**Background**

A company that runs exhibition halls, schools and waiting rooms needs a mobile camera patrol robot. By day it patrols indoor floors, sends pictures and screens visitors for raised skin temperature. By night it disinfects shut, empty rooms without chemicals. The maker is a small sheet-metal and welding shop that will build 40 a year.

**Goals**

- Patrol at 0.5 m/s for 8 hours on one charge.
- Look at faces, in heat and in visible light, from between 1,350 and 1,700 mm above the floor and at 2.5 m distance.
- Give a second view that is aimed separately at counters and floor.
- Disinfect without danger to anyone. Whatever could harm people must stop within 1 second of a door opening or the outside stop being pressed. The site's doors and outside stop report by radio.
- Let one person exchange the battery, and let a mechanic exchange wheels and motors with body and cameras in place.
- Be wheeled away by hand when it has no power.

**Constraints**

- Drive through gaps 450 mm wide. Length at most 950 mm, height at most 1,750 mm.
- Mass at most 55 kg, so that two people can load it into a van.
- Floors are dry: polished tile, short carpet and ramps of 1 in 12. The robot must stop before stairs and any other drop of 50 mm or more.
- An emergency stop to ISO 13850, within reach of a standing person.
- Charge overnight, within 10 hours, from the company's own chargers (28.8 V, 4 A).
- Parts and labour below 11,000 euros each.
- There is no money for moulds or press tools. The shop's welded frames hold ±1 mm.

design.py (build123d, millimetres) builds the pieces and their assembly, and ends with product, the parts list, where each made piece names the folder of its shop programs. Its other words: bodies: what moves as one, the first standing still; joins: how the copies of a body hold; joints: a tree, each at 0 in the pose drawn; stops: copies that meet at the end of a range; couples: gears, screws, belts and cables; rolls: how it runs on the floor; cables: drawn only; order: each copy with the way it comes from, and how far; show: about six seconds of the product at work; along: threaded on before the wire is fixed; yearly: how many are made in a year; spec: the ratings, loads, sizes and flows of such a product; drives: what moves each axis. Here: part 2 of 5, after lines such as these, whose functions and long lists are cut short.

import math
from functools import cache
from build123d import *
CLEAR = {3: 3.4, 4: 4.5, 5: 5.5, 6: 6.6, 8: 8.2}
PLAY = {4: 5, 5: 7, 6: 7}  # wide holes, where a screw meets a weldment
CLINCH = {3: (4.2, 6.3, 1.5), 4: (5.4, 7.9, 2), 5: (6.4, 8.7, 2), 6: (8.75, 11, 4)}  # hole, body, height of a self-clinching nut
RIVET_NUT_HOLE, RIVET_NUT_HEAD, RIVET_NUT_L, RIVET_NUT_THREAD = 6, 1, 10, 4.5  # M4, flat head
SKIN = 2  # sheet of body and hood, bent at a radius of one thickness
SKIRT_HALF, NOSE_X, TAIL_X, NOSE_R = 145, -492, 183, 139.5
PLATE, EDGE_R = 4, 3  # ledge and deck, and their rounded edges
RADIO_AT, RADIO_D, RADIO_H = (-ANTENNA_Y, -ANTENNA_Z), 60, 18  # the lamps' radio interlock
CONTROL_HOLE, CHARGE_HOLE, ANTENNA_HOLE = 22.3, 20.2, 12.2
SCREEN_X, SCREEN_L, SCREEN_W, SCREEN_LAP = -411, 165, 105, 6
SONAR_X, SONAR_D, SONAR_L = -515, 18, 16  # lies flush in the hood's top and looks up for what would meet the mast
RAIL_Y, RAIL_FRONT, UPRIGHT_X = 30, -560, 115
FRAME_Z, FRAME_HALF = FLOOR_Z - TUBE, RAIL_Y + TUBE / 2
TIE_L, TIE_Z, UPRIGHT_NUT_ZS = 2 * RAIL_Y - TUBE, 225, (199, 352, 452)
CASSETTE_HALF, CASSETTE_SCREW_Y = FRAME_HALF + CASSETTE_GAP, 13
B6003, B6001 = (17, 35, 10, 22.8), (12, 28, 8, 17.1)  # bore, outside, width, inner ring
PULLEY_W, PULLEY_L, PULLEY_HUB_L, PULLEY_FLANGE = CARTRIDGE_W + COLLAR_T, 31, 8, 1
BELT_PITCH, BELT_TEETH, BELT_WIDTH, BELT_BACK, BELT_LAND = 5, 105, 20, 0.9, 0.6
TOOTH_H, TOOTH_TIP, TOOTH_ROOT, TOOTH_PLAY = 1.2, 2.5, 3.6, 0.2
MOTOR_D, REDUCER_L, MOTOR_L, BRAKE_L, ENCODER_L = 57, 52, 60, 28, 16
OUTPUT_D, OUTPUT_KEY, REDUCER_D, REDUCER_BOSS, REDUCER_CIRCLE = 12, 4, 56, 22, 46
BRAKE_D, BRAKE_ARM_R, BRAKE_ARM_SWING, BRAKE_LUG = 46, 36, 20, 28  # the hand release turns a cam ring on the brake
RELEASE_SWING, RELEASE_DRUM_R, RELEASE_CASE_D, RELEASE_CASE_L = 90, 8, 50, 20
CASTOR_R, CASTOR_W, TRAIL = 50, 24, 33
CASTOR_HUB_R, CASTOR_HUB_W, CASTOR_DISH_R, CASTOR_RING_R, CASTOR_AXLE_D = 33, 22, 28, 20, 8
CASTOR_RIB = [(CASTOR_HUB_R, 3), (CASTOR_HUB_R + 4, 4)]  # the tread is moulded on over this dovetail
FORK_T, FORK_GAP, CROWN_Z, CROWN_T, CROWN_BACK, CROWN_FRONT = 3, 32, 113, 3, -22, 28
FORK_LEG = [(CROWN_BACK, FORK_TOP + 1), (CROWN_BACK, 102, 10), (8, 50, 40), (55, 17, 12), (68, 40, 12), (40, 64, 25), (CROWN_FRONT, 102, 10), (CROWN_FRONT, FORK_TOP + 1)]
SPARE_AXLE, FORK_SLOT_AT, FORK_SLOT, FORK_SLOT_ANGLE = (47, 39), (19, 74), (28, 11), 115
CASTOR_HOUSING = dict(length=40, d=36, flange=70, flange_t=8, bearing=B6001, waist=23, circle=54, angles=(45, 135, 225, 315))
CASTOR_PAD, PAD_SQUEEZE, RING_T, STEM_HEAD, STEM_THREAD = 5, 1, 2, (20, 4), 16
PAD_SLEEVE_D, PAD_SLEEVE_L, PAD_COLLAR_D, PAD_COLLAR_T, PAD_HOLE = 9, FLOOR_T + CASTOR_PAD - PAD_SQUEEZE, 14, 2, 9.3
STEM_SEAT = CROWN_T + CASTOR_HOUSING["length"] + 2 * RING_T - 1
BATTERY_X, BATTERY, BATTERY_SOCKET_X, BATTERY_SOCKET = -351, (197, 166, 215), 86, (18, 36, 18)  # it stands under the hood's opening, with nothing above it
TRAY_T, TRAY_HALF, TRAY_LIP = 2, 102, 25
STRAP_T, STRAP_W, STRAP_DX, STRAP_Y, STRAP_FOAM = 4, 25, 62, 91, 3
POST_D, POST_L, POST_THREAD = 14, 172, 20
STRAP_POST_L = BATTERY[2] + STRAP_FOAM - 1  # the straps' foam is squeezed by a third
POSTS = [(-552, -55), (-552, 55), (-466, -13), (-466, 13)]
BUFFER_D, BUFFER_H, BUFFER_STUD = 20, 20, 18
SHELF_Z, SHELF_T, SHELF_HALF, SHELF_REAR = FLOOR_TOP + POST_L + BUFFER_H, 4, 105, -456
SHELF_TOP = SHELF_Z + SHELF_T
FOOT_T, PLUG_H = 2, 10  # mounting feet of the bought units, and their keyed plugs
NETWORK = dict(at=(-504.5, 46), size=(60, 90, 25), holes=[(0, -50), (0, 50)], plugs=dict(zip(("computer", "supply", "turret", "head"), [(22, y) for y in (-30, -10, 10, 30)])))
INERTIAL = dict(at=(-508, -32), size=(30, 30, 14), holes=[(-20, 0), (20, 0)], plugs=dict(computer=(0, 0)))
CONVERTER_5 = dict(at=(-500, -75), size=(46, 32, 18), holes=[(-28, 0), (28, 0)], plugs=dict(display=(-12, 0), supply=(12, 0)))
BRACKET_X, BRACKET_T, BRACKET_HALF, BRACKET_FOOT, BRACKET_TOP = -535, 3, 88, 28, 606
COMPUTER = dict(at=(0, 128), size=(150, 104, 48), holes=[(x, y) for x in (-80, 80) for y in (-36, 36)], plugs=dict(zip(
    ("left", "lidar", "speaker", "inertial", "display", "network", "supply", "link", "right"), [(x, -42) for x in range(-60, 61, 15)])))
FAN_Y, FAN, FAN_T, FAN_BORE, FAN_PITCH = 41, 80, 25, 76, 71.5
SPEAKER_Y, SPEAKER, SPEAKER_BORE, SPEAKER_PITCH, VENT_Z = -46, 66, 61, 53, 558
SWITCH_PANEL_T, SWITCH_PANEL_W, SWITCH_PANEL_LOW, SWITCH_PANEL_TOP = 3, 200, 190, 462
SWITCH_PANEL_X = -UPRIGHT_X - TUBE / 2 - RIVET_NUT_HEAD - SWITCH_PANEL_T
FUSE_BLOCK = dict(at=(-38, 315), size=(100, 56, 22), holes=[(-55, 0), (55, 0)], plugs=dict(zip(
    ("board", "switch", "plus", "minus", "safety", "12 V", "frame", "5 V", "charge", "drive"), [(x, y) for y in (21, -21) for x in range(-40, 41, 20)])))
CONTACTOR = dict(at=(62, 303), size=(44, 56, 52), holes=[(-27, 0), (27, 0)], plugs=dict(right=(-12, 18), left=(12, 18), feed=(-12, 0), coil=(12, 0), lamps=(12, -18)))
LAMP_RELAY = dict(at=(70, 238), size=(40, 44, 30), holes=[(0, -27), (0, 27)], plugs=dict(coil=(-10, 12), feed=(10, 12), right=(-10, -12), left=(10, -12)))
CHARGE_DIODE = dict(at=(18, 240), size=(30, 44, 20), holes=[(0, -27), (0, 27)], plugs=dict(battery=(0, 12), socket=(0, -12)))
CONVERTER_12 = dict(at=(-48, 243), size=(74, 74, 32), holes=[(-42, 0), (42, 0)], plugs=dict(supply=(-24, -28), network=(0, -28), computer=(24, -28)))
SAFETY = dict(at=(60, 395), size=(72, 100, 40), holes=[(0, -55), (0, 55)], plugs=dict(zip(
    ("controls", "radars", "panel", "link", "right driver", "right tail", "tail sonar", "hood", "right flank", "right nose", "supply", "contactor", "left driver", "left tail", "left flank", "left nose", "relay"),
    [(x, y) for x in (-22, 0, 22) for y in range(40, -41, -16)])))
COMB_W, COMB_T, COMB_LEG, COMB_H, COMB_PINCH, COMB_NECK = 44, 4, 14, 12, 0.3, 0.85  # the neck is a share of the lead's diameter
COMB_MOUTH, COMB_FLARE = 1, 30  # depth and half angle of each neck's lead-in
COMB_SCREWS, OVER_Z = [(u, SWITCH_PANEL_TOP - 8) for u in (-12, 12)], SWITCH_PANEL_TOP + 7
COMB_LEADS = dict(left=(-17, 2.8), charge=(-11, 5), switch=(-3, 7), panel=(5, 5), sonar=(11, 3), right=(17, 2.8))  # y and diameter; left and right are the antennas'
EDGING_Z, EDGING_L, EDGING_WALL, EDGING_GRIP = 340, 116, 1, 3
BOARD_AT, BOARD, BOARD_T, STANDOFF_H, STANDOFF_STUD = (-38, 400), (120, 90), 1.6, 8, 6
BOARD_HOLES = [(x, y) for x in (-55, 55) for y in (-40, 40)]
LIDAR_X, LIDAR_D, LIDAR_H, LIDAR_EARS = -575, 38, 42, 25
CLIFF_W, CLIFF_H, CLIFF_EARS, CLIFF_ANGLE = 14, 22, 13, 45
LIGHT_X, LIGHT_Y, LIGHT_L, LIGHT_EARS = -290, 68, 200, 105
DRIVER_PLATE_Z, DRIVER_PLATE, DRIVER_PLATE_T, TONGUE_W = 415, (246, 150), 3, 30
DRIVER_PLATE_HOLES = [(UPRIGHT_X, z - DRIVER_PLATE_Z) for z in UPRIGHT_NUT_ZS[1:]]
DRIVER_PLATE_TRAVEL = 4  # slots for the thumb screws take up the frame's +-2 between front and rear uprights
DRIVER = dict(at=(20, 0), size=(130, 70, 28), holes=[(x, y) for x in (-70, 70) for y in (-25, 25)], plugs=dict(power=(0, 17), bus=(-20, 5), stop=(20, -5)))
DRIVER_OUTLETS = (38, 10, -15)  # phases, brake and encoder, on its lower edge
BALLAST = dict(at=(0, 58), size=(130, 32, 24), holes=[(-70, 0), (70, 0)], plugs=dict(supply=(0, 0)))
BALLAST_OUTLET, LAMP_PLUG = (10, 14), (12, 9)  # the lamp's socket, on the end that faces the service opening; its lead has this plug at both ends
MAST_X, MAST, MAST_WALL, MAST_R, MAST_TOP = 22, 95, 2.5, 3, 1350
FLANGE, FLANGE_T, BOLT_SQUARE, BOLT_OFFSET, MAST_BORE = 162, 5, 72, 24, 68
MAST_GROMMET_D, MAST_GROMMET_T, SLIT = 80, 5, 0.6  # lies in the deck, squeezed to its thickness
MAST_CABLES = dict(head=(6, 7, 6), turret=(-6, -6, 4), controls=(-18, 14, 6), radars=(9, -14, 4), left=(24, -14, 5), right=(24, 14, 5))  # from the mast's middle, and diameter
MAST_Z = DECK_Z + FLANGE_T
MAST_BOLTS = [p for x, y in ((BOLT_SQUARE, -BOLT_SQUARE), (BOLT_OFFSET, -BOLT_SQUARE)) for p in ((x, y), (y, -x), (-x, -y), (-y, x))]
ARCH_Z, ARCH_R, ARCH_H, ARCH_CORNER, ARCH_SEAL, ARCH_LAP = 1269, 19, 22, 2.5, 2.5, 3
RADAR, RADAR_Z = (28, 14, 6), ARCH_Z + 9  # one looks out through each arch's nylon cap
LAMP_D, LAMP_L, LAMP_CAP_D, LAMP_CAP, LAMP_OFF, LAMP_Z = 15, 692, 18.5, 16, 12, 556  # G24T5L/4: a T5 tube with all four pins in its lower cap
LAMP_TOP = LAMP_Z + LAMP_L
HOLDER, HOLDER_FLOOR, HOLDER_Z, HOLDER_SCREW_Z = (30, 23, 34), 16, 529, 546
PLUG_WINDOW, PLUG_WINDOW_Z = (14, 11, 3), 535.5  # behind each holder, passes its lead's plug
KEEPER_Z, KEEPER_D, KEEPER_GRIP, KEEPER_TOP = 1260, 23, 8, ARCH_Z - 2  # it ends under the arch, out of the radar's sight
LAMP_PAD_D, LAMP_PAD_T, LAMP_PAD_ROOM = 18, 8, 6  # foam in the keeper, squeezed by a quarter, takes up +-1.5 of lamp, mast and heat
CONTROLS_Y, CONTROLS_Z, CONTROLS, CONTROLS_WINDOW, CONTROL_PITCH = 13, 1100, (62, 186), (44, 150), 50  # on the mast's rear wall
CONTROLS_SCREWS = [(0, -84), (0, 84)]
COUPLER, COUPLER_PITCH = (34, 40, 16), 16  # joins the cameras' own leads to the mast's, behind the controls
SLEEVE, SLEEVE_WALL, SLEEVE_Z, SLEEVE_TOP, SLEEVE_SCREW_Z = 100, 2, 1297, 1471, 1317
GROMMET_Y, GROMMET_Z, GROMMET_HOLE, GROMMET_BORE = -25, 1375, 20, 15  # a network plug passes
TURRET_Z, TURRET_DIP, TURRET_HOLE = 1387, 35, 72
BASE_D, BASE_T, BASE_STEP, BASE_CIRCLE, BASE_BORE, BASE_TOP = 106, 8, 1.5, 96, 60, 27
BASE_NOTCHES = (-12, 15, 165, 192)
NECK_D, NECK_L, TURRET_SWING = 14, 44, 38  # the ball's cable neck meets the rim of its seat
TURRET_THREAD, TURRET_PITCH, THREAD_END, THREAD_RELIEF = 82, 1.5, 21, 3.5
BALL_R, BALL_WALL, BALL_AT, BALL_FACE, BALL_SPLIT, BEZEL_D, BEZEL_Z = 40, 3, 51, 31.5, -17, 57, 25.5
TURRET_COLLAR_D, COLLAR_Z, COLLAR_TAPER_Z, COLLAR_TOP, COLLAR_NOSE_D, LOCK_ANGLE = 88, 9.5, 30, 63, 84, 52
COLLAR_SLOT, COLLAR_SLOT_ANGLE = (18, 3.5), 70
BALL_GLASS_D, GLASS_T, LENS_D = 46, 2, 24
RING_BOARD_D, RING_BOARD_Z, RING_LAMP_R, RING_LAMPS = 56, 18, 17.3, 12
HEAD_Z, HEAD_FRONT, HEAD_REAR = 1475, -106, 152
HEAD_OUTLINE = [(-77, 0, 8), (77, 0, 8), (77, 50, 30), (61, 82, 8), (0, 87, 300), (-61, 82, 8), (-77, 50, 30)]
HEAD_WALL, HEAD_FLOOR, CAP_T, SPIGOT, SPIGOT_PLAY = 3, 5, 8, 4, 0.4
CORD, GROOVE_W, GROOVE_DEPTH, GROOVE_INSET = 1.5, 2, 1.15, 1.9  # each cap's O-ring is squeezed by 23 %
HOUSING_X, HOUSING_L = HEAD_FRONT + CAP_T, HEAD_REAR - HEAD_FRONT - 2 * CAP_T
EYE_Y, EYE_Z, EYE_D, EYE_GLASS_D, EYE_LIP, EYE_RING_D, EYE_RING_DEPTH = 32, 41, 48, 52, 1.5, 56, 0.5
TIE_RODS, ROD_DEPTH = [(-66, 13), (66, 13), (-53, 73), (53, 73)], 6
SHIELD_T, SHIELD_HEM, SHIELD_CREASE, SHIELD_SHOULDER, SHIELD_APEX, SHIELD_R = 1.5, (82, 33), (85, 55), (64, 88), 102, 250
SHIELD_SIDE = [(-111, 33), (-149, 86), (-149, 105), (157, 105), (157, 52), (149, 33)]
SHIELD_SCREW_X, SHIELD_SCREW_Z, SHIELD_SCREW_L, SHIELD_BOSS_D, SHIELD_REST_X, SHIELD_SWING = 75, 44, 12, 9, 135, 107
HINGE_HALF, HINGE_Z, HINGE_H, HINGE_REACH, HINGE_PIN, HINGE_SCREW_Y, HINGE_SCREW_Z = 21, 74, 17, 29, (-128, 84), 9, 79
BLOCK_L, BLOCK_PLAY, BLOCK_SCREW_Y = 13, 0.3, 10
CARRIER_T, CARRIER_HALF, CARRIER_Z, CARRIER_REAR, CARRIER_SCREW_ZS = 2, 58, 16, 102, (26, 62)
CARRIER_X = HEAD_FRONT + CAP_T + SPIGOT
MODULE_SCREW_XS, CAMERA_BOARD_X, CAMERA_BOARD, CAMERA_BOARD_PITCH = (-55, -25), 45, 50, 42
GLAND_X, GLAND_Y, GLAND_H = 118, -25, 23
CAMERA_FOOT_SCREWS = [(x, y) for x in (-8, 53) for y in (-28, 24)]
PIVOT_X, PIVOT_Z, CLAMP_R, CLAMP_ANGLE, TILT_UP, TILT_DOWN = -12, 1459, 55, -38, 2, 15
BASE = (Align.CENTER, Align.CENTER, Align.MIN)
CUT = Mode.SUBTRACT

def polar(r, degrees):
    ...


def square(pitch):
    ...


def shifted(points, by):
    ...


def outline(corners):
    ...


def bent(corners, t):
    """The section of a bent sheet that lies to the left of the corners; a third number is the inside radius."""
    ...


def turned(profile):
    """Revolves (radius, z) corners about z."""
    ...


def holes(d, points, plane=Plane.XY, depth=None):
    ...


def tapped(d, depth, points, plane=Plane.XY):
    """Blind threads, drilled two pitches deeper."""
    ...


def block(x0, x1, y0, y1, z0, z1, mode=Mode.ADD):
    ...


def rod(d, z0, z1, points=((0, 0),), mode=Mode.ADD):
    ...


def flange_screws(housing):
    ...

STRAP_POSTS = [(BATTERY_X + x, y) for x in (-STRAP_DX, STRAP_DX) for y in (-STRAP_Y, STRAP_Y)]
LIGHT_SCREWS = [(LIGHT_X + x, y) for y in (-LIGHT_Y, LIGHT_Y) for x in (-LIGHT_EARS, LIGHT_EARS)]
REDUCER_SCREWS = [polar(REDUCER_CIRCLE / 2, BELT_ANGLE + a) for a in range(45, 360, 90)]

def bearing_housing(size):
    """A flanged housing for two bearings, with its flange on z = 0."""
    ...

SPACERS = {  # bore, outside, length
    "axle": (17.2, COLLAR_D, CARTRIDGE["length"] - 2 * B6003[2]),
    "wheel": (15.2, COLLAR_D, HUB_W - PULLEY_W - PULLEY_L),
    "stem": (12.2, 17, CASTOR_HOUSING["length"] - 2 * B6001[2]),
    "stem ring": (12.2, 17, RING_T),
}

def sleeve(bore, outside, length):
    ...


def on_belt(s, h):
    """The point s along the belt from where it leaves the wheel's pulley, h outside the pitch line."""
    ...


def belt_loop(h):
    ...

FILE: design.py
def make_belt():
    tooth = [(-TOOTH_ROOT / 2, 0.1), (-TOOTH_TIP / 2, -TOOTH_H), (TOOTH_TIP / 2, -TOOTH_H), (TOOTH_ROOT / 2, 0.1)]
    with BuildPart() as belt:
        with BuildSketch():
            add(belt_loop(BELT_BACK))
            add(belt_loop(-BELT_LAND), mode=CUT)
            add([outline([on_belt(k * BELT_PITCH + s, h - BELT_LAND) for s, h in tooth]) for k in range(BELT_TEETH)])
        extrude(amount=BELT_WIDTH / 2, both=True)
    return belt.part


# The gear motor's flange lies on z = 0, its shaft points to +z and its plugs to +y.
MOTOR_END = -REDUCER_L - MOTOR_L
BRAKE_END = MOTOR_END - BRAKE_L
OUTPUT_L = PULLEY_W + PULLEY_L - PULLEY_HUB_L - CASSETTE_HALF
BRAKE_ARM_Z = BRAKE_END + 3
MOTOR_PLUGS = [(MOTOR_END + 11, 38), (MOTOR_END - 16, 30), (BRAKE_END - 8, 24)]  # phases, brake, encoder: z and height


def make_reducer_case():
    with BuildPart() as case:
        turned([(6.05, 4), (REDUCER_BOSS / 2, 4), (REDUCER_BOSS / 2, 0), (REDUCER_D / 2, 0), (REDUCER_D / 2, -REDUCER_L), (22, -REDUCER_L), (22, -14), (6.05, -14)])
        holes(5, REDUCER_SCREWS, depth=10)
    return case.part


def make_reducer_output():
    with BuildPart() as output:
        rod(OUTPUT_D, -14.1, OUTPUT_L)
        rod(42, -38, -14.1)
        block(0, OUTPUT_D / 2 + 1.5, -OUTPUT_KEY / 2, OUTPUT_KEY / 2, OUTPUT_L - PULLEY_L, OUTPUT_L - 3)
    return output.part


def make_motor_stator():
    with BuildPart() as stator:
        turned([(4.05, -REDUCER_L), (MOTOR_D / 2, -REDUCER_L), (MOTOR_D / 2, MOTOR_END), (4.05, MOTOR_END), (4.05, MOTOR_END + 8), (14, MOTOR_END + 8), (14, -REDUCER_L - 8), (4.05, -REDUCER_L - 8)])
        z, top = MOTOR_PLUGS[0]
        block(-10, 10, 24, top, z - 7, z + 7)
    return stator.part


def make_motor_rotor():
    with BuildPart() as rotor:
        rod(12, -REDUCER_L + 0.1, -38.5)
        rod(8, MOTOR_END, -REDUCER_L + 0.1)
        rod(27, MOTOR_END + 8.1, -REDUCER_L - 10)
        rod(6, BRAKE_END - 8, MOTOR_END)
        rod(24, BRAKE_END - 7, BRAKE_END - 6)
    return rotor.part


def make_brake_coil():
    with BuildPart() as coil:
        turned([(18, MOTOR_END), (BRAKE_D / 2, MOTOR_END), (BRAKE_D / 2, BRAKE_END), (4, BRAKE_END), (4, MOTOR_END - 4), (18, MOTOR_END - 4)])
        z, top = MOTOR_PLUGS[1]
        block(-5, 5, 20, top, z - 4, z + 4)
        block(10, 14, 17, BRAKE_LUG, BRAKE_ARM_Z + 2, BRAKE_ARM_Z + 8)
        block(10, BRAKE_ARM_R + 5, BRAKE_LUG, BRAKE_LUG + 3, BRAKE_ARM_Z - 5, BRAKE_ARM_Z + 8)  # the release cable's sheath stands on this lug
        holes(5, [(BRAKE_ARM_R, BRAKE_ARM_Z)], Plane.XZ.offset(-BRAKE_LUG - 3), 3)
    return coil.part


def make_brake_arm():
    """Turned by its cable, it lifts the armature off the disc; the brake's springs turn it back."""
    with BuildPart() as arm:
        with BuildSketch(Plane.XY.offset(BRAKE_ARM_Z)):
            Circle(BRAKE_D / 2 + 3)
            with Locations((BRAKE_ARM_R / 2, 0)):
                SlotCenterToCenter(BRAKE_ARM_R, 10)
            Circle(BRAKE_D / 2 + 0.1, mode=CUT)
        extrude(amount=1.5, both=True)
    return arm.part


def make_brake_disc():
    return sleeve(6, 34, 3.8)


def make_encoder():
    with BuildPart() as case:
        turned([(14, BRAKE_END), (17, BRAKE_END), (17, BRAKE_END - ENCODER_L), (0, BRAKE_END - ENCODER_L), (0, BRAKE_END - 10), (14, BRAKE_END - 10)])
        z, top = MOTOR_PLUGS[2]
        block(-8, 8, 15, top, z - 4, z + 4)
    return case.part


# ---- Castors: a wheelchair's fork and wheel, whose stem turns in the maker's housing

def make_castor_fork():
    # The swivel is the z axis; the wheel trails toward +x.
    half = FORK_GAP / 2
    with BuildPart() as fork:
        extrude(Plane.YZ * bent([(-half, 0), (-half, CROWN_Z, FORK_T), (half, CROWN_Z, FORK_T), (half, 0)], FORK_T), amount=2 * CASTOR_R, both=True)
        with BuildSketch(Plane.XZ):
            add(outline(FORK_LEG))
            with Locations((TRAIL, CASTOR_R), SPARE_AXLE):
                Circle(CLEAR[8] / 2, mode=CUT)
            with Locations(FORK_SLOT_AT):
                SlotOverall(*FORK_SLOT, FORK_SLOT_ANGLE, mode=CUT)
        extrude(amount=FORK_GAP, both=True, mode=Mode.INTERSECT)
        Hole(B6001[0] / 2)
    return fork.part


def make_castor_axle():
    r, seat = CASTOR_AXLE_D / 2, FORK_GAP / 2 + FORK_T
    side = [(r, seat), (7, seat), (7, seat + 4.4, 3), (0, seat + 4.4)]
    with BuildPart() as axle:
        turned(side + [(r, -z, *rest) for r, z, *rest in side[::-1]])
        key_socket(5, seat + 4.4, 2.5)
    return axle.part


def make_castor_stem():
    # Its head bears under the fork's crown at z = 0
    head, r, end = STEM_HEAD[0] / 2, B6001[0] / 2, STEM_SEAT + STEM_THREAD
    with BuildPart() as stem:
        turned([(0, -STEM_HEAD[1]), (head, -STEM_HEAD[1]), (head, 0), (r, 0), (r, STEM_SEAT - 0.5), (r - 0.5, STEM_SEAT), (4, STEM_SEAT), (4, STEM_SEAT + 3), (5, STEM_SEAT + 3), (5, end - 1), (4, end), (0, end)])
        with Locations((0, head + 3.5, 0), (0, -head - 3.5, 0)):  # flats for a 17 mm spanner
            Box(2 * head, 10, 2 * STEM_HEAD[1], mode=CUT)
    return stem.part


def make_castor_housing():
    with BuildPart() as housing:
        add(bearing_housing(CASTOR_HOUSING))
        holes(5, flange_screws(CASTOR_HOUSING))
    return housing.part


def make_castor_pad():
    with BuildPart() as pad:
        add(sleeve(CASTOR_HOUSING["d"] + 0.5, CASTOR_HOUSING["flange"], CASTOR_PAD))
        holes(PAD_HOLE, flange_screws(CASTOR_HOUSING))
    return pad.part


def make_pad_sleeve():
    """The castor's screws tighten on these, and their collars leave the pad squeezed by a fifth."""
    with BuildPart() as bush:
        rod(PAD_SLEEVE_D, -PAD_SLEEVE_L, 0)
        rod(PAD_COLLAR_D, 0, PAD_COLLAR_T)
        Hole(CLEAR[5] / 2)
    return bush.part


def make_stem_spacer():
    return sleeve(*SPACERS["stem"])


def make_stem_ring():
    return sleeve(*SPACERS["stem ring"])


def make_castor_hub():
    # Its two bearings and their spacers are drawn as one with it
    half, end, ring = CASTOR_HUB_W / 2, FORK_GAP / 2 - 0.1, CASTOR_RING_R
    side = [(CASTOR_AXLE_D / 2 + 0.05, end), (6, end), (6, 8), (13, 8), (14, 6), (ring - 1.5, 6), (ring - 0.5, 8), (ring + 0.5, 8), (ring + 1.5, 6), (CASTOR_DISH_R - 2, 6),
            (CASTOR_DISH_R, half), (CASTOR_HUB_R - 0.5, half), (CASTOR_HUB_R, half - 0.5), *CASTOR_RIB]
    with BuildPart() as hub:
        turned(side + [(r, -z) for r, z in side[::-1]])
    return hub.part


def make_castor_tyre():
    side = [(CASTOR_R, CASTOR_W / 2, 10), (CASTOR_HUB_R, CASTOR_W / 2, 1), *CASTOR_RIB]
    with BuildPart() as tyre:
        turned(side + [(r, -z, *rest) for r, z, *rest in side[::-1]])
    return tyre.part


# ---- Battery and electrics

def make_battery_tray():
    half = BATTERY[0] / 2 + 2 * TRAY_T
    with BuildPart() as tray:
        extrude(Plane.XZ * bent([(half, TRAY_LIP), (half, 0, TRAY_T), (-half, 0, TRAY_T), (-half, TRAY_LIP)][::-1], TRAY_T), amount=TRAY_HALF, both=True)
        holes(CLEAR[6], shifted(STRAP_POSTS + LIGHT_SCREWS[::2], (-BATTERY_X, 0)))  # two clear the tips of the light bars' screws
        with BuildSketch():
            RectangleRounded(80, 110, 15)
        extrude(amount=TRAY_T, mode=CUT)
    return tray.part


def make_battery_strap():
    with BuildPart() as strap:
        with BuildSketch():
            RectangleRounded(STRAP_W, 2 * TRAY_HALF, 6)
        extrude(amount=STRAP_T)
        holes(CLEAR[6], [(0, -STRAP_Y), (0, STRAP_Y)])
    return strap.part


def make_strap_foam():
    with BuildPart() as foam:
        Box(STRAP_W, BATTERY[1] - 10, STRAP_FOAM, align=BASE)
    return foam.part


def make_battery():
    """Its poles lie inside a keyed socket, behind a fuse of its own."""
    top = BATTERY[2]
    with BuildPart() as pack:
        Box(*BATTERY, align=BASE)
        fillet(pack.edges(), 4)
        extrude(Plane.YZ * bent([(-50, top), (-50, top + 28, 6), (50, top + 28, 6), (50, top)], 8), amount=10, both=True)
        with Locations((BATTERY_SOCKET_X, 0, top)):
            Box(*BATTERY_SOCKET, align=BASE)
    return pack.part


def threaded_post(length):
    with BuildPart() as post:
        Cylinder(POST_D / 2, length, align=BASE)
        chamfer(post.edges().filter_by(GeomType.CIRCLE), 0.5)
        for z in (0, length):
            tapped(6, POST_THREAD, [(0, 0)], Plane.XY.offset(z))
    return post.part


def make_shelf_post():
    return threaded_post(POST_L)


def make_strap_post():
    return threaded_post(STRAP_POST_L)


def make_buffer():
    with BuildPart() as buffer:
        rod(BUFFER_D, 0, BUFFER_H)
        rod(6, -BUFFER_STUD, BUFFER_H + BUFFER_STUD)
    return buffer.part


def screws_of(*units):
    return [p for unit in units for p in shifted(unit["holes"], unit["at"])]


UNIT_SCREWS, COMPUTER_SCREWS, DRIVER_SCREWS = screws_of(NETWORK, INERTIAL, CONVERTER_5), screws_of(COMPUTER), screws_of(DRIVER, BALLAST)
SWITCHGEAR_SCREWS = screws_of(FUSE_BLOCK, CONTACTOR, LAMP_RELAY, CHARGE_DIODE, CONVERTER_12, SAFETY)
BOARD_SCREWS = shifted(BOARD_HOLES, BOARD_AT)
SWITCH_PANEL_HOLES = [(u, z) for u in (RAIL_Y, -RAIL_Y) for z in UPRIGHT_NUT_ZS[::2]]


def make_shelf():
    with BuildPart() as shelf:
        extrude(outline([(SHELF_REAR, -SHELF_HALF, 5), (SHELF_REAR, SHELF_HALF, 5), (NOSE_X - SHELF_HALF, SHELF_HALF, SHELF_HALF), (NOSE_X - SHELF_HALF, -SHELF_HALF, SHELF_HALF)]), amount=SHELF_T)
        holes(CLEAR[6], POSTS)
        holes(3, UNIT_SCREWS)
    return shelf.part


def make_switch_panel():
    slot = RIVET_NUT_HEAD + DRIVER_PLATE_T + 0.2
    with BuildPart() as panel:
        with BuildSketch():
            with Locations((0, SWITCH_PANEL_LOW)):
                RectangleRounded(SWITCH_PANEL_W, SWITCH_PANEL_TOP - SWITCH_PANEL_LOW, 6, align=(Align.CENTER, Align.MIN))
            with Locations(*[(way * (FRAME_HALF + slot / 2), DRIVER_PLATE_Z) for way in (-1, 1)]):
                Rectangle(slot, TONGUE_W + 0.4, mode=CUT)
        extrude(amount=-SWITCH_PANEL_T)
        holes(PLAY[4], SWITCH_PANEL_HOLES)
        holes(3, SWITCHGEAR_SCREWS + BOARD_SCREWS + COMB_SCREWS)
    return panel.part


def make_lead_comb():
    """Lies over the switch panel's top edge and pinches each lead, so that the service loops neither touch the edge nor slide on it."""
    half, edge, flare = COMB_W / 2, SWITCH_PANEL_TOP, COMB_MOUTH * math.tan(math.radians(COMB_FLARE))
    with BuildPart() as comb:
        block(-half, half, edge, edge + COMB_H, -SWITCH_PANEL_T - 0.5, 2 * COMB_T)
        block(-half, half, edge - COMB_LEG, edge, 0, COMB_T)
        fillet(comb.edges().filter_by(Axis.Z).group_by(Axis.Y)[-1], 2)
        with BuildSketch():
            for y, d in COMB_LEADS.values():
                with Locations((-y, OVER_Z)):
                    Circle((d - COMB_PINCH) / 2)
                    Rectangle(COMB_NECK * d, COMB_H, align=(Align.CENTER, Align.MIN))
                with Locations((-y, edge + COMB_H)):
                    Trapezoid(COMB_NECK * d + 2 * flare, COMB_MOUTH, 90 - COMB_FLARE, rotation=180, align=(Align.CENTER, Align.MIN))
        extrude(amount=3 * COMB_T, both=True, mode=CUT)
        holes(CLEAR[3], COMB_SCREWS)
    return comb.part


def make_edging():
    """Grips an edge that lies along y at x = 0."""
    half = SWITCH_PANEL_T / 2
    with BuildPart() as edging:
        block(-EDGING_GRIP, EDGING_WALL, 0, EDGING_L, -half - EDGING_WALL, half + EDGING_WALL)
        fillet(edging.edges().filter_by(Axis.Y).group_by(Axis.X)[-1], EDGING_WALL)
        block(-EDGING_GRIP, 0, 0, EDGING_L, -half, half, CUT)
    return edging.part


FAN_SCREWS = shifted(square(FAN_PITCH), (FAN_Y, VENT_Z - SHELF_TOP))
SPEAKER_SCREWS = shifted(square(SPEAKER_PITCH), (SPEAKER_Y, VENT_Z - SHELF_TOP))


def make_nose_bracket():
    """Holds fan and speaker behind the grille, and the computer under them; its rear face is x = 0."""
    vent = VENT_Z - SHELF_TOP
    with BuildPart() as bracket:
        extrude(Plane.XZ * bent([(-BRACKET_FOOT, 0), (0, 0, BRACKET_T), (0, BRACKET_TOP - SHELF_TOP)], BRACKET_T), amount=BRACKET_HALF, both=True)
        chamfer(bracket.edges().filter_by(Axis.Z).group_by(Axis.X)[0], 15)
        holes(CLEAR[6], [(x - BRACKET_X, y) for x, y in POSTS[:2]])
        with BuildSketch(Plane.YZ):
            with Locations(COMPUTER["at"]):
                RectangleRounded(120, 80, 15)
        extrude(amount=-BRACKET_T, mode=CUT)
        holes(FAN_BORE, [(FAN_Y, vent)], Plane.YZ)
        holes(SPEAKER_BORE, [(SPEAKER_Y, vent)], Plane.YZ)
        holes(CLINCH[4][0], FAN_SCREWS, Plane.YZ)
        holes(3, SPEAKER_SCREWS + COMPUTER_SCREWS, Plane.YZ)
    return bracket.part


def make_driver_plate():
    rear, half, tongue = DRIVER_PLATE[0] / 2, DRIVER_PLATE[1] / 2, TONGUE_W / 2
    upper = [(rear, half, 6), (-80, half, 10), (-UPRIGHT_X, tongue, 5), (SWITCH_PANEL_X + 0.5, tongue, 1.5)]
    with BuildPart() as plate:
        with BuildSketch():
            add(outline(upper + [(x, -y, r) for x, y, r in upper[::-1]]))
            with Locations(*DRIVER_PLATE_HOLES):
                SlotCenterToCenter(DRIVER_PLATE_TRAVEL, PLAY[4], mode=CUT)
        extrude(amount=DRIVER_PLATE_T)
        holes(3, DRIVER_SCREWS)
    return plate.part


def cased(unit, fins=()):
    """A bought unit on its mounting feet, with its keyed plugs on top and cooling grooves at the given y."""
    length, width, height = unit["size"]
    with BuildPart() as case:
        Box(length, width, height, align=BASE)
        fillet(case.edges().filter_by(Axis.Z), 3)
        with Locations(*unit["holes"]):
            Box(10, 12, FOOT_T, align=BASE)
            Hole(CLEAR[3] / 2)
        for y in fins:
            block(-length / 2, length / 2, y - 2, y + 2, height - 7, height, CUT)
        with Locations(*[(x, y, height) for x, y in unit["plugs"].values()]):
            Box(12, 9, PLUG_H, align=BASE)
    return case.part


def make_computer():
    return cased(COMPUTER, range(-28, 43, 7))


def make_network_switch():
    return cased(NETWORK)


def make_inertial_unit():
    return cased(INERTIAL)


def make_converter_12():
    return cased(CONVERTER_12, range(-14, 30, 7))


def make_converter_5():
    return cased(CONVERTER_5, (-10, 10))


def make_fuse_block():
    with BuildPart() as fuses:
        add(cased(FUSE_BLOCK))
        with Locations((0, 0, FUSE_BLOCK["size"][2])), GridLocations(12, 0, 7, 1):  # ISO 8820 blade fuses
            Box(5, 19, 12, align=BASE)
    return fuses.part


def make_contactor():
    return cased(CONTACTOR)


def make_lamp_relay():
    return cased(LAMP_RELAY)


def make_charge_diode():
    return cased(CHARGE_DIODE, (0,))


def make_safety_controller():
    return cased(SAFETY)


def make_motor_driver():
    _, width, height = DRIVER["size"]
    with BuildPart() as driver:
        add(cased(DRIVER, (-28, -21, -14, 28)))
        with Locations(*[(u, -width / 2 - PLUG_H / 2, height / 2) for u in DRIVER_OUTLETS]):
            Box(18, PLUG_H, 10)
    return driver.part


def make_ballast():
    with BuildPart() as ballast:
        add(cased(BALLAST))
        with Locations((BALLAST["size"][0] / 2 + PLUG_H / 2, *BALLAST_OUTLET)):
            Box(PLUG_H, *LAMP_PLUG[::-1])
    return ballast.part


def circuit_board(length, width, screws):
    with BuildPart() as board:
        with BuildSketch():
            RectangleRounded(length, width, 2)
        extrude(amount=BOARD_T)
        holes(3.2, screws)
    return board.part


def make_control_board():
    return circuit_board(*BOARD, BOARD_HOLES)


def make_standoff():
    with BuildPart() as standoff:
        with BuildSketch():
            RegularPolygon(2.75, 6, major_radius=False)
        extrude(amount=STANDOFF_H)
        rod(3, -STANDOFF_STUD, 0)
        holes(3, [(0, 0)], Plane.XY.offset(STANDOFF_H), 6)
    return standoff.part


def make_fan_frame():
    with BuildPart() as frame:
        with BuildSketch():
            RectangleRounded(FAN, FAN, 4)
        extrude(amount=FAN_T)
        rod(FAN_BORE, 0, FAN_T, mode=CUT)
        rod(35, 0, 3)
        rod(3, 3, 20)
        with PolarLocations(27, 4, 45):
            Box(24, 4, 3, align=BASE)
        holes(CLEAR[4], square(FAN_PITCH))
    return frame.part


def make_fan_rotor():
    with BuildPart() as rotor:
        rod(35, 3.1, FAN_T - 2)
        with Locations((0, 0, 13)), PolarLocations(26, 7):
            Box(19, 18, 1, rotation=(45, 0, 0))
        rod(3.1, 3, 20.1, mode=CUT)
    return rotor.part


def make_speaker():
    with BuildPart() as speaker:
        with BuildSketch():
            RectangleRounded(SPEAKER, SPEAKER, 8)
        extrude(amount=2)
        turned([(0, 0), (SPEAKER_BORE / 2 - 0.5, 0), (19, -19), (22.5, -19), (22.5, -33), (0, -33)])
        with Locations((0, 0, -10)):
            Cone(9, 28, 12, align=BASE, mode=CUT)
        holes(3.6, square(SPEAKER_PITCH))
    return speaker.part


def make_lidar():
    """Hangs by its foot on z = 0 and scans under the skirt's edge."""
    with BuildPart() as lidar:
        r = LIDAR_D / 2
        turned([(0, 0), (r, 0), (r, LIDAR_H - 16), (r - 2, LIDAR_H - 14), (r - 2, LIDAR_H, 3), (0, LIDAR_H)])
        block(-LIDAR_EARS - 5, LIDAR_EARS + 5, -6, 6, 0, FOOT_T)
        block(-22, -10, 7, 15, 6, 14)
        holes(CLEAR[3], [(-LIDAR_EARS, 0), (LIDAR_EARS, 0)])
    return lidar.part


def make_floor_sensor():
    """Hangs by its foot on z = 0 and looks down toward -x."""
    drop = CLIFF_W * math.tan(math.radians(CLIFF_ANGLE))
    with BuildPart() as sensor:
        Box(2 * CLIFF_EARS + 10, CLIFF_W, FOOT_T, align=BASE)
        extrude(Plane.XZ * outline([(-8, 0), (8, 0), (8, CLIFF_H), (CLIFF_W - 8, CLIFF_H), (-8, CLIFF_H - drop)]), amount=CLIFF_W / 2, both=True)
        holes(CLEAR[3], [(-CLIFF_EARS, 0), (CLIFF_EARS, 0)])
    return sensor.part


def make_sonar():
    with BuildPart() as sonar:
        turned([(0, -SONAR_L), (SONAR_D / 2, -SONAR_L), (SONAR_D / 2, 0), (SONAR_D / 2 + 3, 0), (SONAR_D / 2 + 2, 1), (0, 1)])
    return sonar.part


def make_light_bar():
    with BuildPart() as bar:
        Box(2 * LIGHT_EARS + 10, 14, FOOT_T, align=BASE)
        Box(LIGHT_L, 14, 10, align=BASE)
        fillet(bar.edges().filter_by(Axis.X).group_by(Axis.Z)[-1], 4)
        holes(CLEAR[3], [(-LIGHT_EARS, 0), (LIGHT_EARS, 0)])
    return bar.part


def make_display():
    with BuildPart() as display:
        with BuildSketch():
            RectangleRounded(SCREEN_L + 2 * SCREEN_LAP, SCREEN_W + 2 * SCREEN_LAP, 6)
        extrude(amount=1.1)
        block(-SCREEN_L / 2, SCREEN_L / 2, -SCREEN_W / 2, SCREEN_W / 2, -7, 0)
        block(20, 70, -30, 30, -18, -7)
    return display.part


def panel_body(hole, collar, depth, behind):
    """The fixed part of a control that a ring nut holds in a panel, whose face is z = 0."""
    with BuildPart() as body:
        rod(collar[0], 0, collar[1])
        rod(round(hole), -14, 0)
        rod(behind, -depth, -14)
    return body.part


def make_stop_body():
    with BuildPart() as body:
        rod(29.5, 0, 11)
        rod(22, -13, 0)
        holes(16.1, [(0, 0)], Plane.XY.offset(11), 13)
    return body.part


def make_stop_contacts():
    with BuildPart() as contacts:
        with BuildSketch(Plane.XY.offset(-13)):
            RectangleRounded(29.5, 29.5, 2)
        extrude(amount=-6)
        block(-10, 10, -19, 19, -47, -19)
    return contacts.part


def make_stop_head():
    with BuildPart() as head:
        turned([(0, 3), (8, 3), (8, 20), (20, 20), (20, 36, 5), (0, 39)])
    return head.part

def make_main_switch():
    with BuildPart() as switch:
        add(panel_body(CONTROL_HOLE, (34, 6), 44, 21))
        block(-4, 4, -16, 16, 6, 20)
    return switch.part


def make_key_switch():
    with BuildPart() as switch:
        add(panel_body(CONTROL_HOLE, (30, 9), 36, 21))
        block(-1, 1, -4, 4, -6, 9, CUT)
    return switch.part


def make_reset_button():
    with BuildPart() as button:
        add(panel_body(CONTROL_HOLE, (29.5, 11), 36, 21))
        add(Pos(0, 0, 8) * sleeve(22, 23, 3), mode=CUT)
    return button.part


def make_release_case():
    """Lies behind the service panel. It holds the lever's drum, its detent and its switch, and the sheaths of both cables."""
    back = -SKIN - RELEASE_CASE_L
    with BuildPart() as case:
        rod(RELEASE_CASE_D, back, -SKIN)
        rod(round(CONTROL_HOLE), -SKIN, 6)
        with Locations((0, 0, -SKIN - RELEASE_CASE_L / 2)):
            Cylinder(4.5, RELEASE_CASE_D + 14, rotation=(0, 90, 0))
            Cylinder(1, RELEASE_CASE_D + 14, rotation=(0, 90, 0), mode=CUT)
        rod(2 * RELEASE_DRUM_R + 0.1, back + 3, 6, mode=CUT)
    return case.part


def make_release_lever():
    with BuildPart() as lever:
        with BuildSketch(Plane.XY.offset(6.2)):
            with Locations(polar(24, -RELEASE_SWING / 2)):
                SlotCenterToCenter(48, 12, -RELEASE_SWING / 2)
        extrude(amount=11)
        fillet(lever.edges().group_by(Axis.Z)[-1], 2)
        turned([(0, 6.2), (13, 6.2), (13, 19, 1), (0, 19)])
        rod(2 * RELEASE_DRUM_R, 3.1 - SKIN - RELEASE_CASE_L, 6.2)
    return lever.part


def make_charge_socket():
    with BuildPart() as socket:
        add(panel_body(CHARGE_HOLE, (27, 7), 26, 17))
        rod(25, 7, 11)  # its sprung cap, shut
        block(-4, 4, 10, 17, 2, 11)
    return socket.part


def make_antenna():
    with BuildPart() as puck:
        turned([(0, -12), (6, -12), (6, 0), (23, 0), (22, 15, 6), (0, 16)])
    return puck.part


def make_radio_interlock():
    """A receiver under its own aerial; its lead plugs into the stud."""
    with BuildPart() as puck:
        turned([(0, -12), (6, -12), (6, 0), (RADIO_D / 2, 0), (RADIO_D / 2 - 1, RADIO_H, 4), (0, RADIO_H)])
    return puck.part


def make_ring_nut(d):
    with BuildPart() as nut:
        with BuildSketch():
            RegularPolygon(d / 2 + 3, 6, major_radius=False)
            Circle(d / 2, mode=CUT)
        extrude(amount=5)
    return nut.part


# ---- Mast

def square_tube(side, wall, r, length):
    with BuildPart() as tube:
        with BuildSketch():
            RectangleRounded(side, side, r)
            RectangleRounded(side - 2 * wall, side - 2 * wall, r - wall, mode=CUT)
        extrude(amount=length)
    return tube.part


def wall_plane(side, angle):
    """On the outside of a square tube's wall, y up. Angle 0 is the left wall, 90 the rear."""
    return Plane(Rot(0, 0, angle) * Plane.XZ.offset(side / 2).location)


def arch(grow=0):
    """The opening under the sleeve, with its sill on y = 0."""
    with BuildSketch() as shape:
        with Locations((0, ARCH_H - ARCH_R)):
            Circle(ARCH_R + grow)
        with Locations((0, -grow)):
            Rectangle(4 * ARCH_R, 2 * ARCH_R, align=(Align.CENTER, Align.MAX), mode=CUT)
        fillet(shape.vertices().group_by(Axis.Y)[0], ARCH_CORNER + grow + 0.5)
    return shape.sketch


def controls_seat():
    return Plane(wall_plane(MAST, 90).location * Pos(CONTROLS_Y, CONTROLS_Z - MAST_Z))


def controls_window():
    with BuildSketch(controls_seat()) as window:
        RectangleRounded(*CONTROLS_WINDOW, 8)
    return window.sketch


def plug_window():
    """On a side wall, seen from outside."""
    with BuildSketch() as window:
        with Locations((0, PLUG_WINDOW_Z - MAST_Z)):
            RectangleRounded(*PLUG_WINDOW)
    return window.sketch


def make_mast():
    with BuildPart() as mast:
        add(square_tube(MAST, MAST_WALL, MAST_R, MAST_TOP - MAST_Z))
        for angle in range(0, 360, 90):
            wall = wall_plane(MAST, angle)
            extrude(wall * Pos(0, ARCH_Z - MAST_Z) * arch(), amount=-MAST_WALL, mode=CUT)
            holes(CLINCH[4][0], [(0, SLEEVE_SCREW_Z - MAST_Z)], wall, MAST_WALL)
            if angle % 180 == 0:  # lamp fittings
                holes(CLINCH[3][0], [(0, HOLDER_SCREW_Z - MAST_Z), (0, KEEPER_Z - MAST_Z)], wall, MAST_WALL)
                extrude(wall * plug_window(), amount=-MAST_WALL, mode=CUT)
        extrude(controls_window(), amount=-MAST_WALL, mode=CUT)
        holes(CLINCH[4][0], CONTROLS_SCREWS, controls_seat(), MAST_WALL)
    return mast.part


def make_control_plate():
    # Carries the stop button, the lamps' key switch and the reset button, within the robot's outline
    with BuildPart() as plate:
        with BuildSketch():
            RectangleRounded(*CONTROLS, 6)
        extrude(amount=-SKIN)
        holes(CLEAR[4], CONTROLS_SCREWS)
        holes(CONTROL_HOLE, [(0, k * CONTROL_PITCH) for k in (-1, 0, 1)])
    return plate.part


def make_mast_flange():
    with BuildPart() as flange:
        with BuildSketch():
            RectangleRounded(FLANGE, FLANGE, 8)
        extrude(amount=FLANGE_T)
        Hole(MAST_BORE / 2)
        holes(CLEAR[6], MAST_BOLTS)
    return flange.part


def make_mast_grommet():
    """Grips the six cables that hang in the mast; each goes in through a slit."""
    with BuildPart() as grommet:
        with BuildSketch():
            Circle(MAST_GROMMET_D / 2)
            for x, y, d in MAST_CABLES.values():
                with Locations((x, y)):
                    Circle(d / 2, mode=CUT)
                    Rectangle(MAST_GROMMET_D, SLIT, math.degrees(math.atan2(y, x)), align=(Align.MIN, Align.CENTER), mode=CUT)
        extrude(amount=MAST_GROMMET_T)
    return grommet.part


def make_arch_grommet():
    with BuildPart() as grommet:
        extrude(arch() - arch(-ARCH_SEAL), amount=-MAST_WALL)
    return grommet.part


def make_arch_cap():
    with BuildPart() as cap:
        extrude(Plane.XY.offset(-MAST_WALL) * arch(ARCH_LAP), amount=-2)
        extrude(Plane.XY.offset(-MAST_WALL) * arch(-ARCH_SEAL), amount=MAST_WALL)
    return cap.part


def make_radar():
    with BuildPart() as radar:
        Box(*RADAR, align=BASE)
    return radar.part


def make_coupler():
    with BuildPart() as coupler:
        Box(*COUPLER, align=BASE)
        fillet(coupler.edges().filter_by(Axis.Y).group_by(Axis.Z)[-1], 2)
    return coupler.part


# The lamp's fittings lie on the mast's wall at z = 0, with y up.

def make_lamp_holder():
    width, depth, height = HOLDER
    with BuildPart() as holder:
        block(-width / 2, width / 2, 0, height, 0, depth)
        fillet(holder.edges().filter_by(Axis.Y).group_by(Axis.Z)[-1], 2)
        holes(LAMP_CAP_D + 0.2, [(0, LAMP_OFF)], Plane.XZ.offset(-height), HOLDER_Z + height - LAMP_Z)
        with BuildSketch(Plane.XY.offset(depth)):
            with Locations((0, HOLDER_SCREW_Z - HOLDER_Z)):
                SlotOverall(16, 6.2, 90)
        extrude(amount=HOLDER_FLOOR - depth, mode=CUT)
        holes(CLEAR[3], [(0, HOLDER_SCREW_Z - HOLDER_Z)])
        with Locations((0, PLUG_WINDOW_Z - HOLDER_Z, -PLUG_H)):  # its keyed plug stands in the mast's window
            Box(*LAMP_PLUG, PLUG_H, align=BASE)
    return holder.part


def make_lamp_tube():
    with BuildPart() as tube:
        rod(LAMP_D, LAMP_CAP, LAMP_L - LAMP_CAP)
        rod(LAMP_D - 2, LAMP_CAP, LAMP_L - LAMP_CAP, mode=CUT)
    return tube.part


def make_lamp_cap():
    with BuildPart() as cap:
        rod(LAMP_CAP_D, 0, LAMP_CAP)
    return cap.part


def make_lamp_keeper():
    """A cup over the lamp's blind upper cap, whose pad presses the lamp into its socket with some 7 N until this is unscrewed."""
    r, seat, top = KEEPER_D / 2, LAMP_TOP + LAMP_PAD_ROOM - KEEPER_Z, KEEPER_TOP - KEEPER_Z
    low, bore = LAMP_TOP - KEEPER_GRIP - KEEPER_Z, LAMP_CAP_D / 2 + 0.25
    with BuildPart() as keeper:
        section = outline([(0, seat), (bore, seat), (bore, low + 0.5), (bore + 0.5, low), (r, low), (r, top, 7), (0, top)])
        revolve(Pos(0, 0, LAMP_OFF) * section, Axis((0, 0, LAMP_OFF), (0, 1, 0)))
        block(-7, 7, seat, top - 1, 0, LAMP_OFF)
        with Locations((0, 0, LAMP_OFF + r)):
            CounterBoreHole(CLEAR[3] / 2, 3.1, LAMP_OFF + r - HOLDER_FLOOR)
    return keeper.part


TURRET_SCREWS = [polar(BASE_CIRCLE / 2, a) for a in (90, 210, 330)]


def clamp_slot():
    """The curved slot in the sleeve's right wall, about the head's pivot, seen from the left."""
    with BuildSketch() as slot:
        SlotArc(Edge.make_three_point_arc(*[polar(CLAMP_R, CLAMP_ANGLE + a) for a in (-TILT_UP, 0, TILT_DOWN)]), 6.1)
    return slot.sketch


def make_head_sleeve():
    front, rear, right = (wall_plane(SLEEVE, a) for a in (270, 90, 180))
    with BuildPart() as head:
        add(square_tube(SLEEVE, SLEEVE_WALL, MAST_R, SLEEVE_TOP - SLEEVE_Z))
        for angle in range(0, 360, 90):
            holes(CLEAR[4], [(0, SLEEVE_SCREW_Z - SLEEVE_Z)], wall_plane(SLEEVE, angle), SLEEVE_WALL)
        holes(TURRET_HOLE, [(0, TURRET_Z - SLEEVE_Z)], front, SLEEVE_WALL)
        holes(CLINCH[3][0], shifted(TURRET_SCREWS, (0, TURRET_Z - SLEEVE_Z)), front, SLEEVE_WALL)
        holes(GROMMET_HOLE, [(GROMMET_Y, GROMMET_Z - SLEEVE_Z)], rear, SLEEVE_WALL)
        holes(6.1, [(MAST_X - PIVOT_X, PIVOT_Z - SLEEVE_Z)], right, SLEEVE_WALL)
        extrude(Plane.XZ.offset(-SLEEVE / 2) * Pos(PIVOT_X - MAST_X, PIVOT_Z - SLEEVE_Z) * clamp_slot(), amount=SLEEVE_WALL, dir=(0, -1, 0), mode=CUT)
    return head.part


def make_cable_grommet():
    r, bore = GROMMET_HOLE / 2, GROMMET_BORE / 2
    with BuildPart() as grommet:
        turned([(bore, 2), (r + 2, 2, 1), (r + 2, 0), (r, 0), (r, -SLEEVE_WALL), (r + 1, -SLEEVE_WALL), (r + 1, -SLEEVE_WALL - 2, 1.5), (bore, -SLEEVE_WALL - 2)])
    return grommet.part


# ---- Turret: an eyeball camera, as sold

def make_turret_base():
    r, thread = BASE_D / 2, TURRET_THREAD / 2
    with BuildPart() as base:
        turned([(TURRET_HOLE / 2, 0), (r, 0), (r, BASE_T / 2, 1), (r - BASE_STEP, BASE_T / 2), (r - BASE_STEP, BASE_T, 1), (thread - 1.5, BASE_T), (thread - 1.5, BASE_T + THREAD_RELIEF), (thread, BASE_T + THREAD_RELIEF),
                (thread, THREAD_END - 1.5), (thread - 1.5, THREAD_END), (thread - 1.5, BASE_TOP), (BASE_BORE / 2, BASE_TOP), (BASE_BORE / 2, BASE_TOP - 3.5), (TURRET_HOLE / 2, BASE_TOP - 10)])
        with Locations((0, 0, BALL_AT)):
            Sphere(BALL_R + 0.03, mode=CUT)
        with Locations(*[(x, y, BASE_T) for x, y in TURRET_SCREWS]):
            CounterBoreHole(CLEAR[3] / 2, 3, 3)
        with Locations(*[Rot(0, 0, a) * Pos(r, 0) for a in BASE_NOTCHES]):
            Box(6, 5, 2.5, align=BASE, mode=CUT)
    return base.part


COLLAR_BORE = TURRET_THREAD - 1.6
LIP_AT = BALL_AT - 0.5  # centre of the spherical lip, which draws the ball onto its seat
LOCK_WAY = polar(1, -LOCK_ANGLE)


def make_turret_collar():
    r, thread, bore, end = TURRET_COLLAR_D / 2, TURRET_THREAD / 2, COLLAR_BORE / 2, THREAD_END + THREAD_RELIEF
    with BuildPart() as collar:
        turned([(thread, COLLAR_Z), (r - 0.5, COLLAR_Z), (r, COLLAR_Z + 0.5), (r, COLLAR_TAPER_Z, 200), (COLLAR_NOSE_D / 2, COLLAR_TOP, 3), (30, COLLAR_TOP), (30, LIP_AT),
                (bore, LIP_AT), (bore, end), (thread + 0.2, end), (thread + 0.2, THREAD_END), (thread, THREAD_END)])
        with Locations((0, 0, LIP_AT)):
            Sphere(bore, arc_size1=0, align=None, mode=CUT)
        holes(4, [(0, 0)], Plane((LOCK_WAY[0] * r, LOCK_WAY[1] * r, BALL_AT), z_dir=(*LOCK_WAY, 0)), 8)
        with BuildSketch(Plane((*polar(r, -COLLAR_SLOT_ANGLE), BALL_AT), x_dir=(0, 0, 1), z_dir=(*polar(1, -COLLAR_SLOT_ANGLE), 0))):
            SlotOverall(*COLLAR_SLOT, 90)
        extrude(amount=-8, mode=CUT)
    return collar.part


def ball_room():
    with BuildPart() as room:
        Sphere(BALL_R - BALL_WALL)
        split(bisect_by=Plane.XY.offset(RING_BOARD_Z + BOARD_T), keep=Keep.BOTTOM)
    return room.part


def make_turret_ball():
    with BuildPart() as ball:
        Sphere(BALL_R)
        split(bisect_by=Plane.XY.offset(BALL_FACE), keep=Keep.BOTTOM)
        split(bisect_by=Plane.XY.offset(BALL_SPLIT))
        add(ball_room(), mode=CUT)
        rod(BALL_GLASS_D, BALL_FACE - GLASS_T, BALL_FACE, mode=CUT)
        rod(BALL_GLASS_D - 3, 0, BALL_FACE, mode=CUT)
        add(Pos(0, 0, BEZEL_Z) * sleeve(BEZEL_D, 2 * BALL_R, BALL_R), mode=CUT)
    return ball.part


def make_ball_back():
    # Closes the ball inside the collar
    with BuildPart() as back:
        Sphere(BALL_R)
        split(bisect_by=Plane.XY.offset(BALL_SPLIT), keep=Keep.BOTTOM)
        add(ball_room(), mode=CUT)
        rod(NECK_D, -NECK_L, 1 - BALL_R)
        Hole(4)
    return back.part


def make_lamp_ring_board():
    return sleeve(LENS_D, RING_BOARD_D, BOARD_T)


def make_turret_lamps():
    with BuildPart() as lamps:
        add(sleeve(2 * RING_LAMP_R - 1, 2 * RING_LAMP_R + 1, 0.5))
        with PolarLocations(RING_LAMP_R, RING_LAMPS):
            Cylinder(2.5, 8.5, align=BASE)
        fillet(lamps.edges().group_by(Axis.Z)[-1], 2)
    return lamps.part


def make_turret_module():
    """Lens, bracket and sensor board; the bracket lies under the lamp ring at z = 0."""
    top = BALL_FACE - RING_BOARD_Z
    with BuildPart() as module:
        rod(LENS_D, -14, top)
        block(-4, 4, -RING_BOARD_D / 2, RING_BOARD_D / 2, -1.5, 0)
        block(-16, 16, -16, 16, -22, -14)
        rod(12, top - 1, top, mode=CUT)
    return module.part


def make_disc(d, t=GLASS_T):
    with BuildPart() as disc:
        Cylinder(d / 2, t, align=BASE)
    return disc.part


# ---- Top camera: a stock housing with its shield. Glass stops heat rays, so the maker fits a face of its own with two windows

EYES = [(-EYE_Y, EYE_Z), (EYE_Y, EYE_Z)]
CARRIER_SCREWS = [(0, z) for z in CARRIER_SCREW_ZS]
HINGE_SCREWS = [(-HINGE_SCREW_Y, HINGE_SCREW_Z), (HINGE_SCREW_Y, HINGE_SCREW_Z)]
FLANK = (Vector(*SHIELD_CREASE) - Vector(*SHIELD_HEM)).normalized()  # up the shield's lower flank
FLANK_OUT = Vector(FLANK.Y, -FLANK.X)
FLANK_SCREW = Vector(*SHIELD_HEM) + FLANK * ((SHIELD_SCREW_Z - SHIELD_HEM[1]) / FLANK.Y)


def flank_plane(way):
    return Plane((SHIELD_SCREW_X, way * FLANK_SCREW.X, FLANK_SCREW.Y), x_dir=(1, 0, 0), z_dir=(0, way * FLANK_OUT.X, FLANK_OUT.Y))


def head_room(play=0):
    """The hollow of the camera's extrusion."""
    with BuildSketch() as room:
        add(outline([(y, z or HEAD_FLOOR - HEAD_WALL, r) for y, z, r in HEAD_OUTLINE]))
        offset(amount=-HEAD_WALL - play)
    return room.sketch


def flank_boss(way, start, end):
    """About a flank screw, between two depths under the shield's outside."""
    with BuildPart() as boss:
        with BuildSketch(flank_plane(way).offset(-start)):
            Circle(SHIELD_BOSS_D / 2)
        extrude(amount=start - end)
    return boss.part


def make_camera_housing():
    with BuildPart() as housing:
        extrude(Plane.YZ.offset(HOUSING_X) * outline(HEAD_OUTLINE), amount=HOUSING_L)
        extrude(Plane.YZ.offset(HOUSING_X) * head_room(), amount=HOUSING_L, mode=CUT)
        holes(5, CAMERA_FOOT_SCREWS, depth=HEAD_FLOOR)
        holes(16, [(GLAND_X, GLAND_Y)], depth=HEAD_FLOOR)
        for way in (-1, 1):  # blind threads for the shield's screws
            add(flank_boss(way, 8, SHIELD_SCREW_L + 4))
            holes(4, [(0, 0)], flank_plane(way), SHIELD_SCREW_L + 2)
    return housing.part


def seal_line(outward=0):
    return Face(outline(HEAD_OUTLINE).outer_wire().offset_2d(outward - GROOVE_INSET))


def end_cap():
    """The outside lies on z = 0, the spigot points to +z."""
    with BuildPart() as cap:
        extrude(outline(HEAD_OUTLINE), amount=CAP_T)
        fillet(cap.edges().group_by(Axis.Z)[0], EDGE_R)
        extrude(Plane.XY.offset(CAP_T) * head_room(SPIGOT_PLAY), amount=SPIGOT)
        extrude(Plane.XY.offset(CAP_T) * (seal_line(GROOVE_W / 2) - seal_line(-GROOVE_W / 2)), amount=GROOVE_DEPTH, dir=(0, 0, -1), mode=CUT)
    return cap.part


def make_camera_face():
    inside = Plane.XY.offset(CAP_T + SPIGOT)
    with BuildPart() as face:
        add(end_cap())
        with Locations(inside), Locations(*EYES):
            CounterBoreHole(EYE_D / 2, EYE_GLASS_D / 2 + 0.1, CAP_T + SPIGOT - EYE_LIP)
        tapped(4, ROD_DEPTH + 1.2, TIE_RODS, inside)
        tapped(3, 7, CARRIER_SCREWS, inside)
        tapped(3, 5, HINGE_SCREWS)
        with Locations(*EYES):
            add(sleeve(EYE_RING_D - GROOVE_W, EYE_RING_D + GROOVE_W, EYE_RING_DEPTH), mode=CUT)
    return face.part


def make_camera_rear_cap():
    with BuildPart() as cap:
        add(end_cap())
        holes(CLEAR[4], TIE_RODS)
    return cap.part


def make_cap_seal():
    path = seal_line().outer_wire()
    with BuildPart() as ring:
        with BuildSketch(Plane(path @ 0, z_dir=path % 0)):
            Circle(CORD / 2)
        sweep(path=path)
    return ring.part


def shield_section():
    right = [SHIELD_HEM, (*SHIELD_CREASE, SHIELD_T), (*SHIELD_SHOULDER, SHIELD_T)]
    return bent(right + [(0, SHIELD_APEX, SHIELD_R)] + [(-y, *rest) for y, *rest in right[::-1]], SHIELD_T)


CROWN_CENTRE = SHIELD_APEX - (SHIELD_R + SHIELD_T) * math.hypot(1, (SHIELD_APEX - SHIELD_SHOULDER[1]) / SHIELD_SHOULDER[0])


def crown_plane(y):
    """On the shield's top, over the hinge block."""
    rise = math.sqrt((SHIELD_R + SHIELD_T) ** 2 - y**2)
    return Plane((HINGE_PIN[0], y, CROWN_CENTRE + rise), x_dir=(1, 0, 0), z_dir=(0, y, rise))


def make_sun_shield():
    """Its hems pass the housing with 3 mm to spare. Two bosses bridge that gap at the flank screws, and a peg rests on the housing's top."""
    flank = HEAD_OUTLINE[1][0]
    with BuildPart() as fittings:
        for way in (-1, 1):
            add(flank_boss(way, SHIELD_T / 2, 9))
        block(HEAD_FRONT, HEAD_REAR, -flank, flank, 0, SHIELD_APEX, CUT)
        rod(SHIELD_BOSS_D, EYE_Z, CROWN_CENTRE + SHIELD_R + SHIELD_T / 2, [(SHIELD_REST_X, 0)])
        extrude(Plane.YZ.offset(HOUSING_X) * outline(HEAD_OUTLINE), amount=HOUSING_L, mode=CUT)
    with BuildPart() as shield:
        extrude(Plane.YZ * shield_section(), amount=200, both=True)
        extrude(Plane.XZ * outline(SHIELD_SIDE), amount=100, both=True, mode=Mode.INTERSECT)
        add(fittings.part)
        for way in (-1, 1):
            holes(CLEAR[4], [(0, 0)], flank_plane(way), 9)
            holes(3.2, [(0, 0)], crown_plane(way * BLOCK_SCREW_Y), 4)
    return shield.part


def make_hinge_bracket():
    tip = HEAD_FRONT - HINGE_REACH
    with BuildPart() as bracket:
        section = bent([(tip, -HINGE_HALF), (HEAD_FRONT, -HINGE_HALF, SKIN), (HEAD_FRONT, HINGE_HALF, SKIN), (tip, HINGE_HALF)], SKIN)
        extrude(Plane.XY.offset(HINGE_Z) * section, amount=HINGE_H)
        fillet(bracket.edges().filter_by(Axis.Y).group_by(Axis.X)[0].group_by(Axis.Z)[-1], 5)  # the open shield rests on the lower corners
        holes(CLEAR[3], [HINGE_PIN], Plane.XZ)
        holes(CLEAR[3], HINGE_SCREWS, Plane.YZ.offset(HEAD_FRONT))
    return bracket.part


def make_hinge_block():
    x, z = HINGE_PIN
    half = HINGE_HALF - SKIN - BLOCK_PLAY
    with BuildPart() as knuckle:
        block(x - BLOCK_L / 2, x + BLOCK_L / 2, -half, half, z - 5, SHIELD_APEX)
        fillet(knuckle.edges().filter_by(Axis.Y).group_by(Axis.Z)[0], 4)
        with Locations((x, 0, CROWN_CENTRE)):
            Cylinder(SHIELD_R, 2 * BLOCK_L, rotation=(0, 90, 0), mode=Mode.INTERSECT)
        holes(CLEAR[3], [HINGE_PIN], Plane.XZ)
        for way in (-1, 1):
            holes(2.3, [(0, 0)], crown_plane(way * BLOCK_SCREW_Y), 11)
    return knuckle.part


MODULE_SCREWS = [(x, y) for y in (-EYE_Y, EYE_Y) for x in MODULE_SCREW_XS]
CAMERA_BOARD_SCREWS = [p for y in (-EYE_Y, EYE_Y) for p in shifted(square(CAMERA_BOARD_PITCH), (CAMERA_BOARD_X, y))]


def make_camera_carrier():
    # Slides into the housing with the face, and carries both camera modules and their boards
    low, top = CARRIER_Z - CARRIER_T, CARRIER_SCREW_ZS[-1] + 5
    with BuildPart() as carrier:
        extrude(Plane.XZ * bent([(CARRIER_X, top), (CARRIER_X, low, CARRIER_T), (CARRIER_REAR, low)], CARRIER_T), amount=CARRIER_HALF, both=True)
        holes(38, EYES, Plane.YZ)
        holes(CLEAR[3], CARRIER_SCREWS, Plane.YZ)
        holes(CLEAR[3], MODULE_SCREWS)
        holes(CLINCH[3][0], CAMERA_BOARD_SCREWS)
    return carrier.part


def camera_module(width, height, rear, lens):
    """Stands on the carrier at z = 0 and looks toward -x."""
    front, axis = CARRIER_X + 22, EYE_Z - CARRIER_Z
    with BuildPart() as module:
        block(front, rear, -width / 2, width / 2, 0, height)
        chamfer(module.edges().filter_by(Axis.X), 2)
        with BuildSketch(Plane.YZ.offset(front)):
            with Locations((0, axis)):
                Circle(lens / 2)
        extrude(amount=CARRIER_X - 6 - front)
        holes(lens - 8, [(0, axis)], Plane.YZ.offset(CARRIER_X - 6), 2)
        holes(3, [(x, 0) for x in MODULE_SCREW_XS], depth=6)
    return module.part


ZOOM_REAR, CORE_REAR = -2, -15
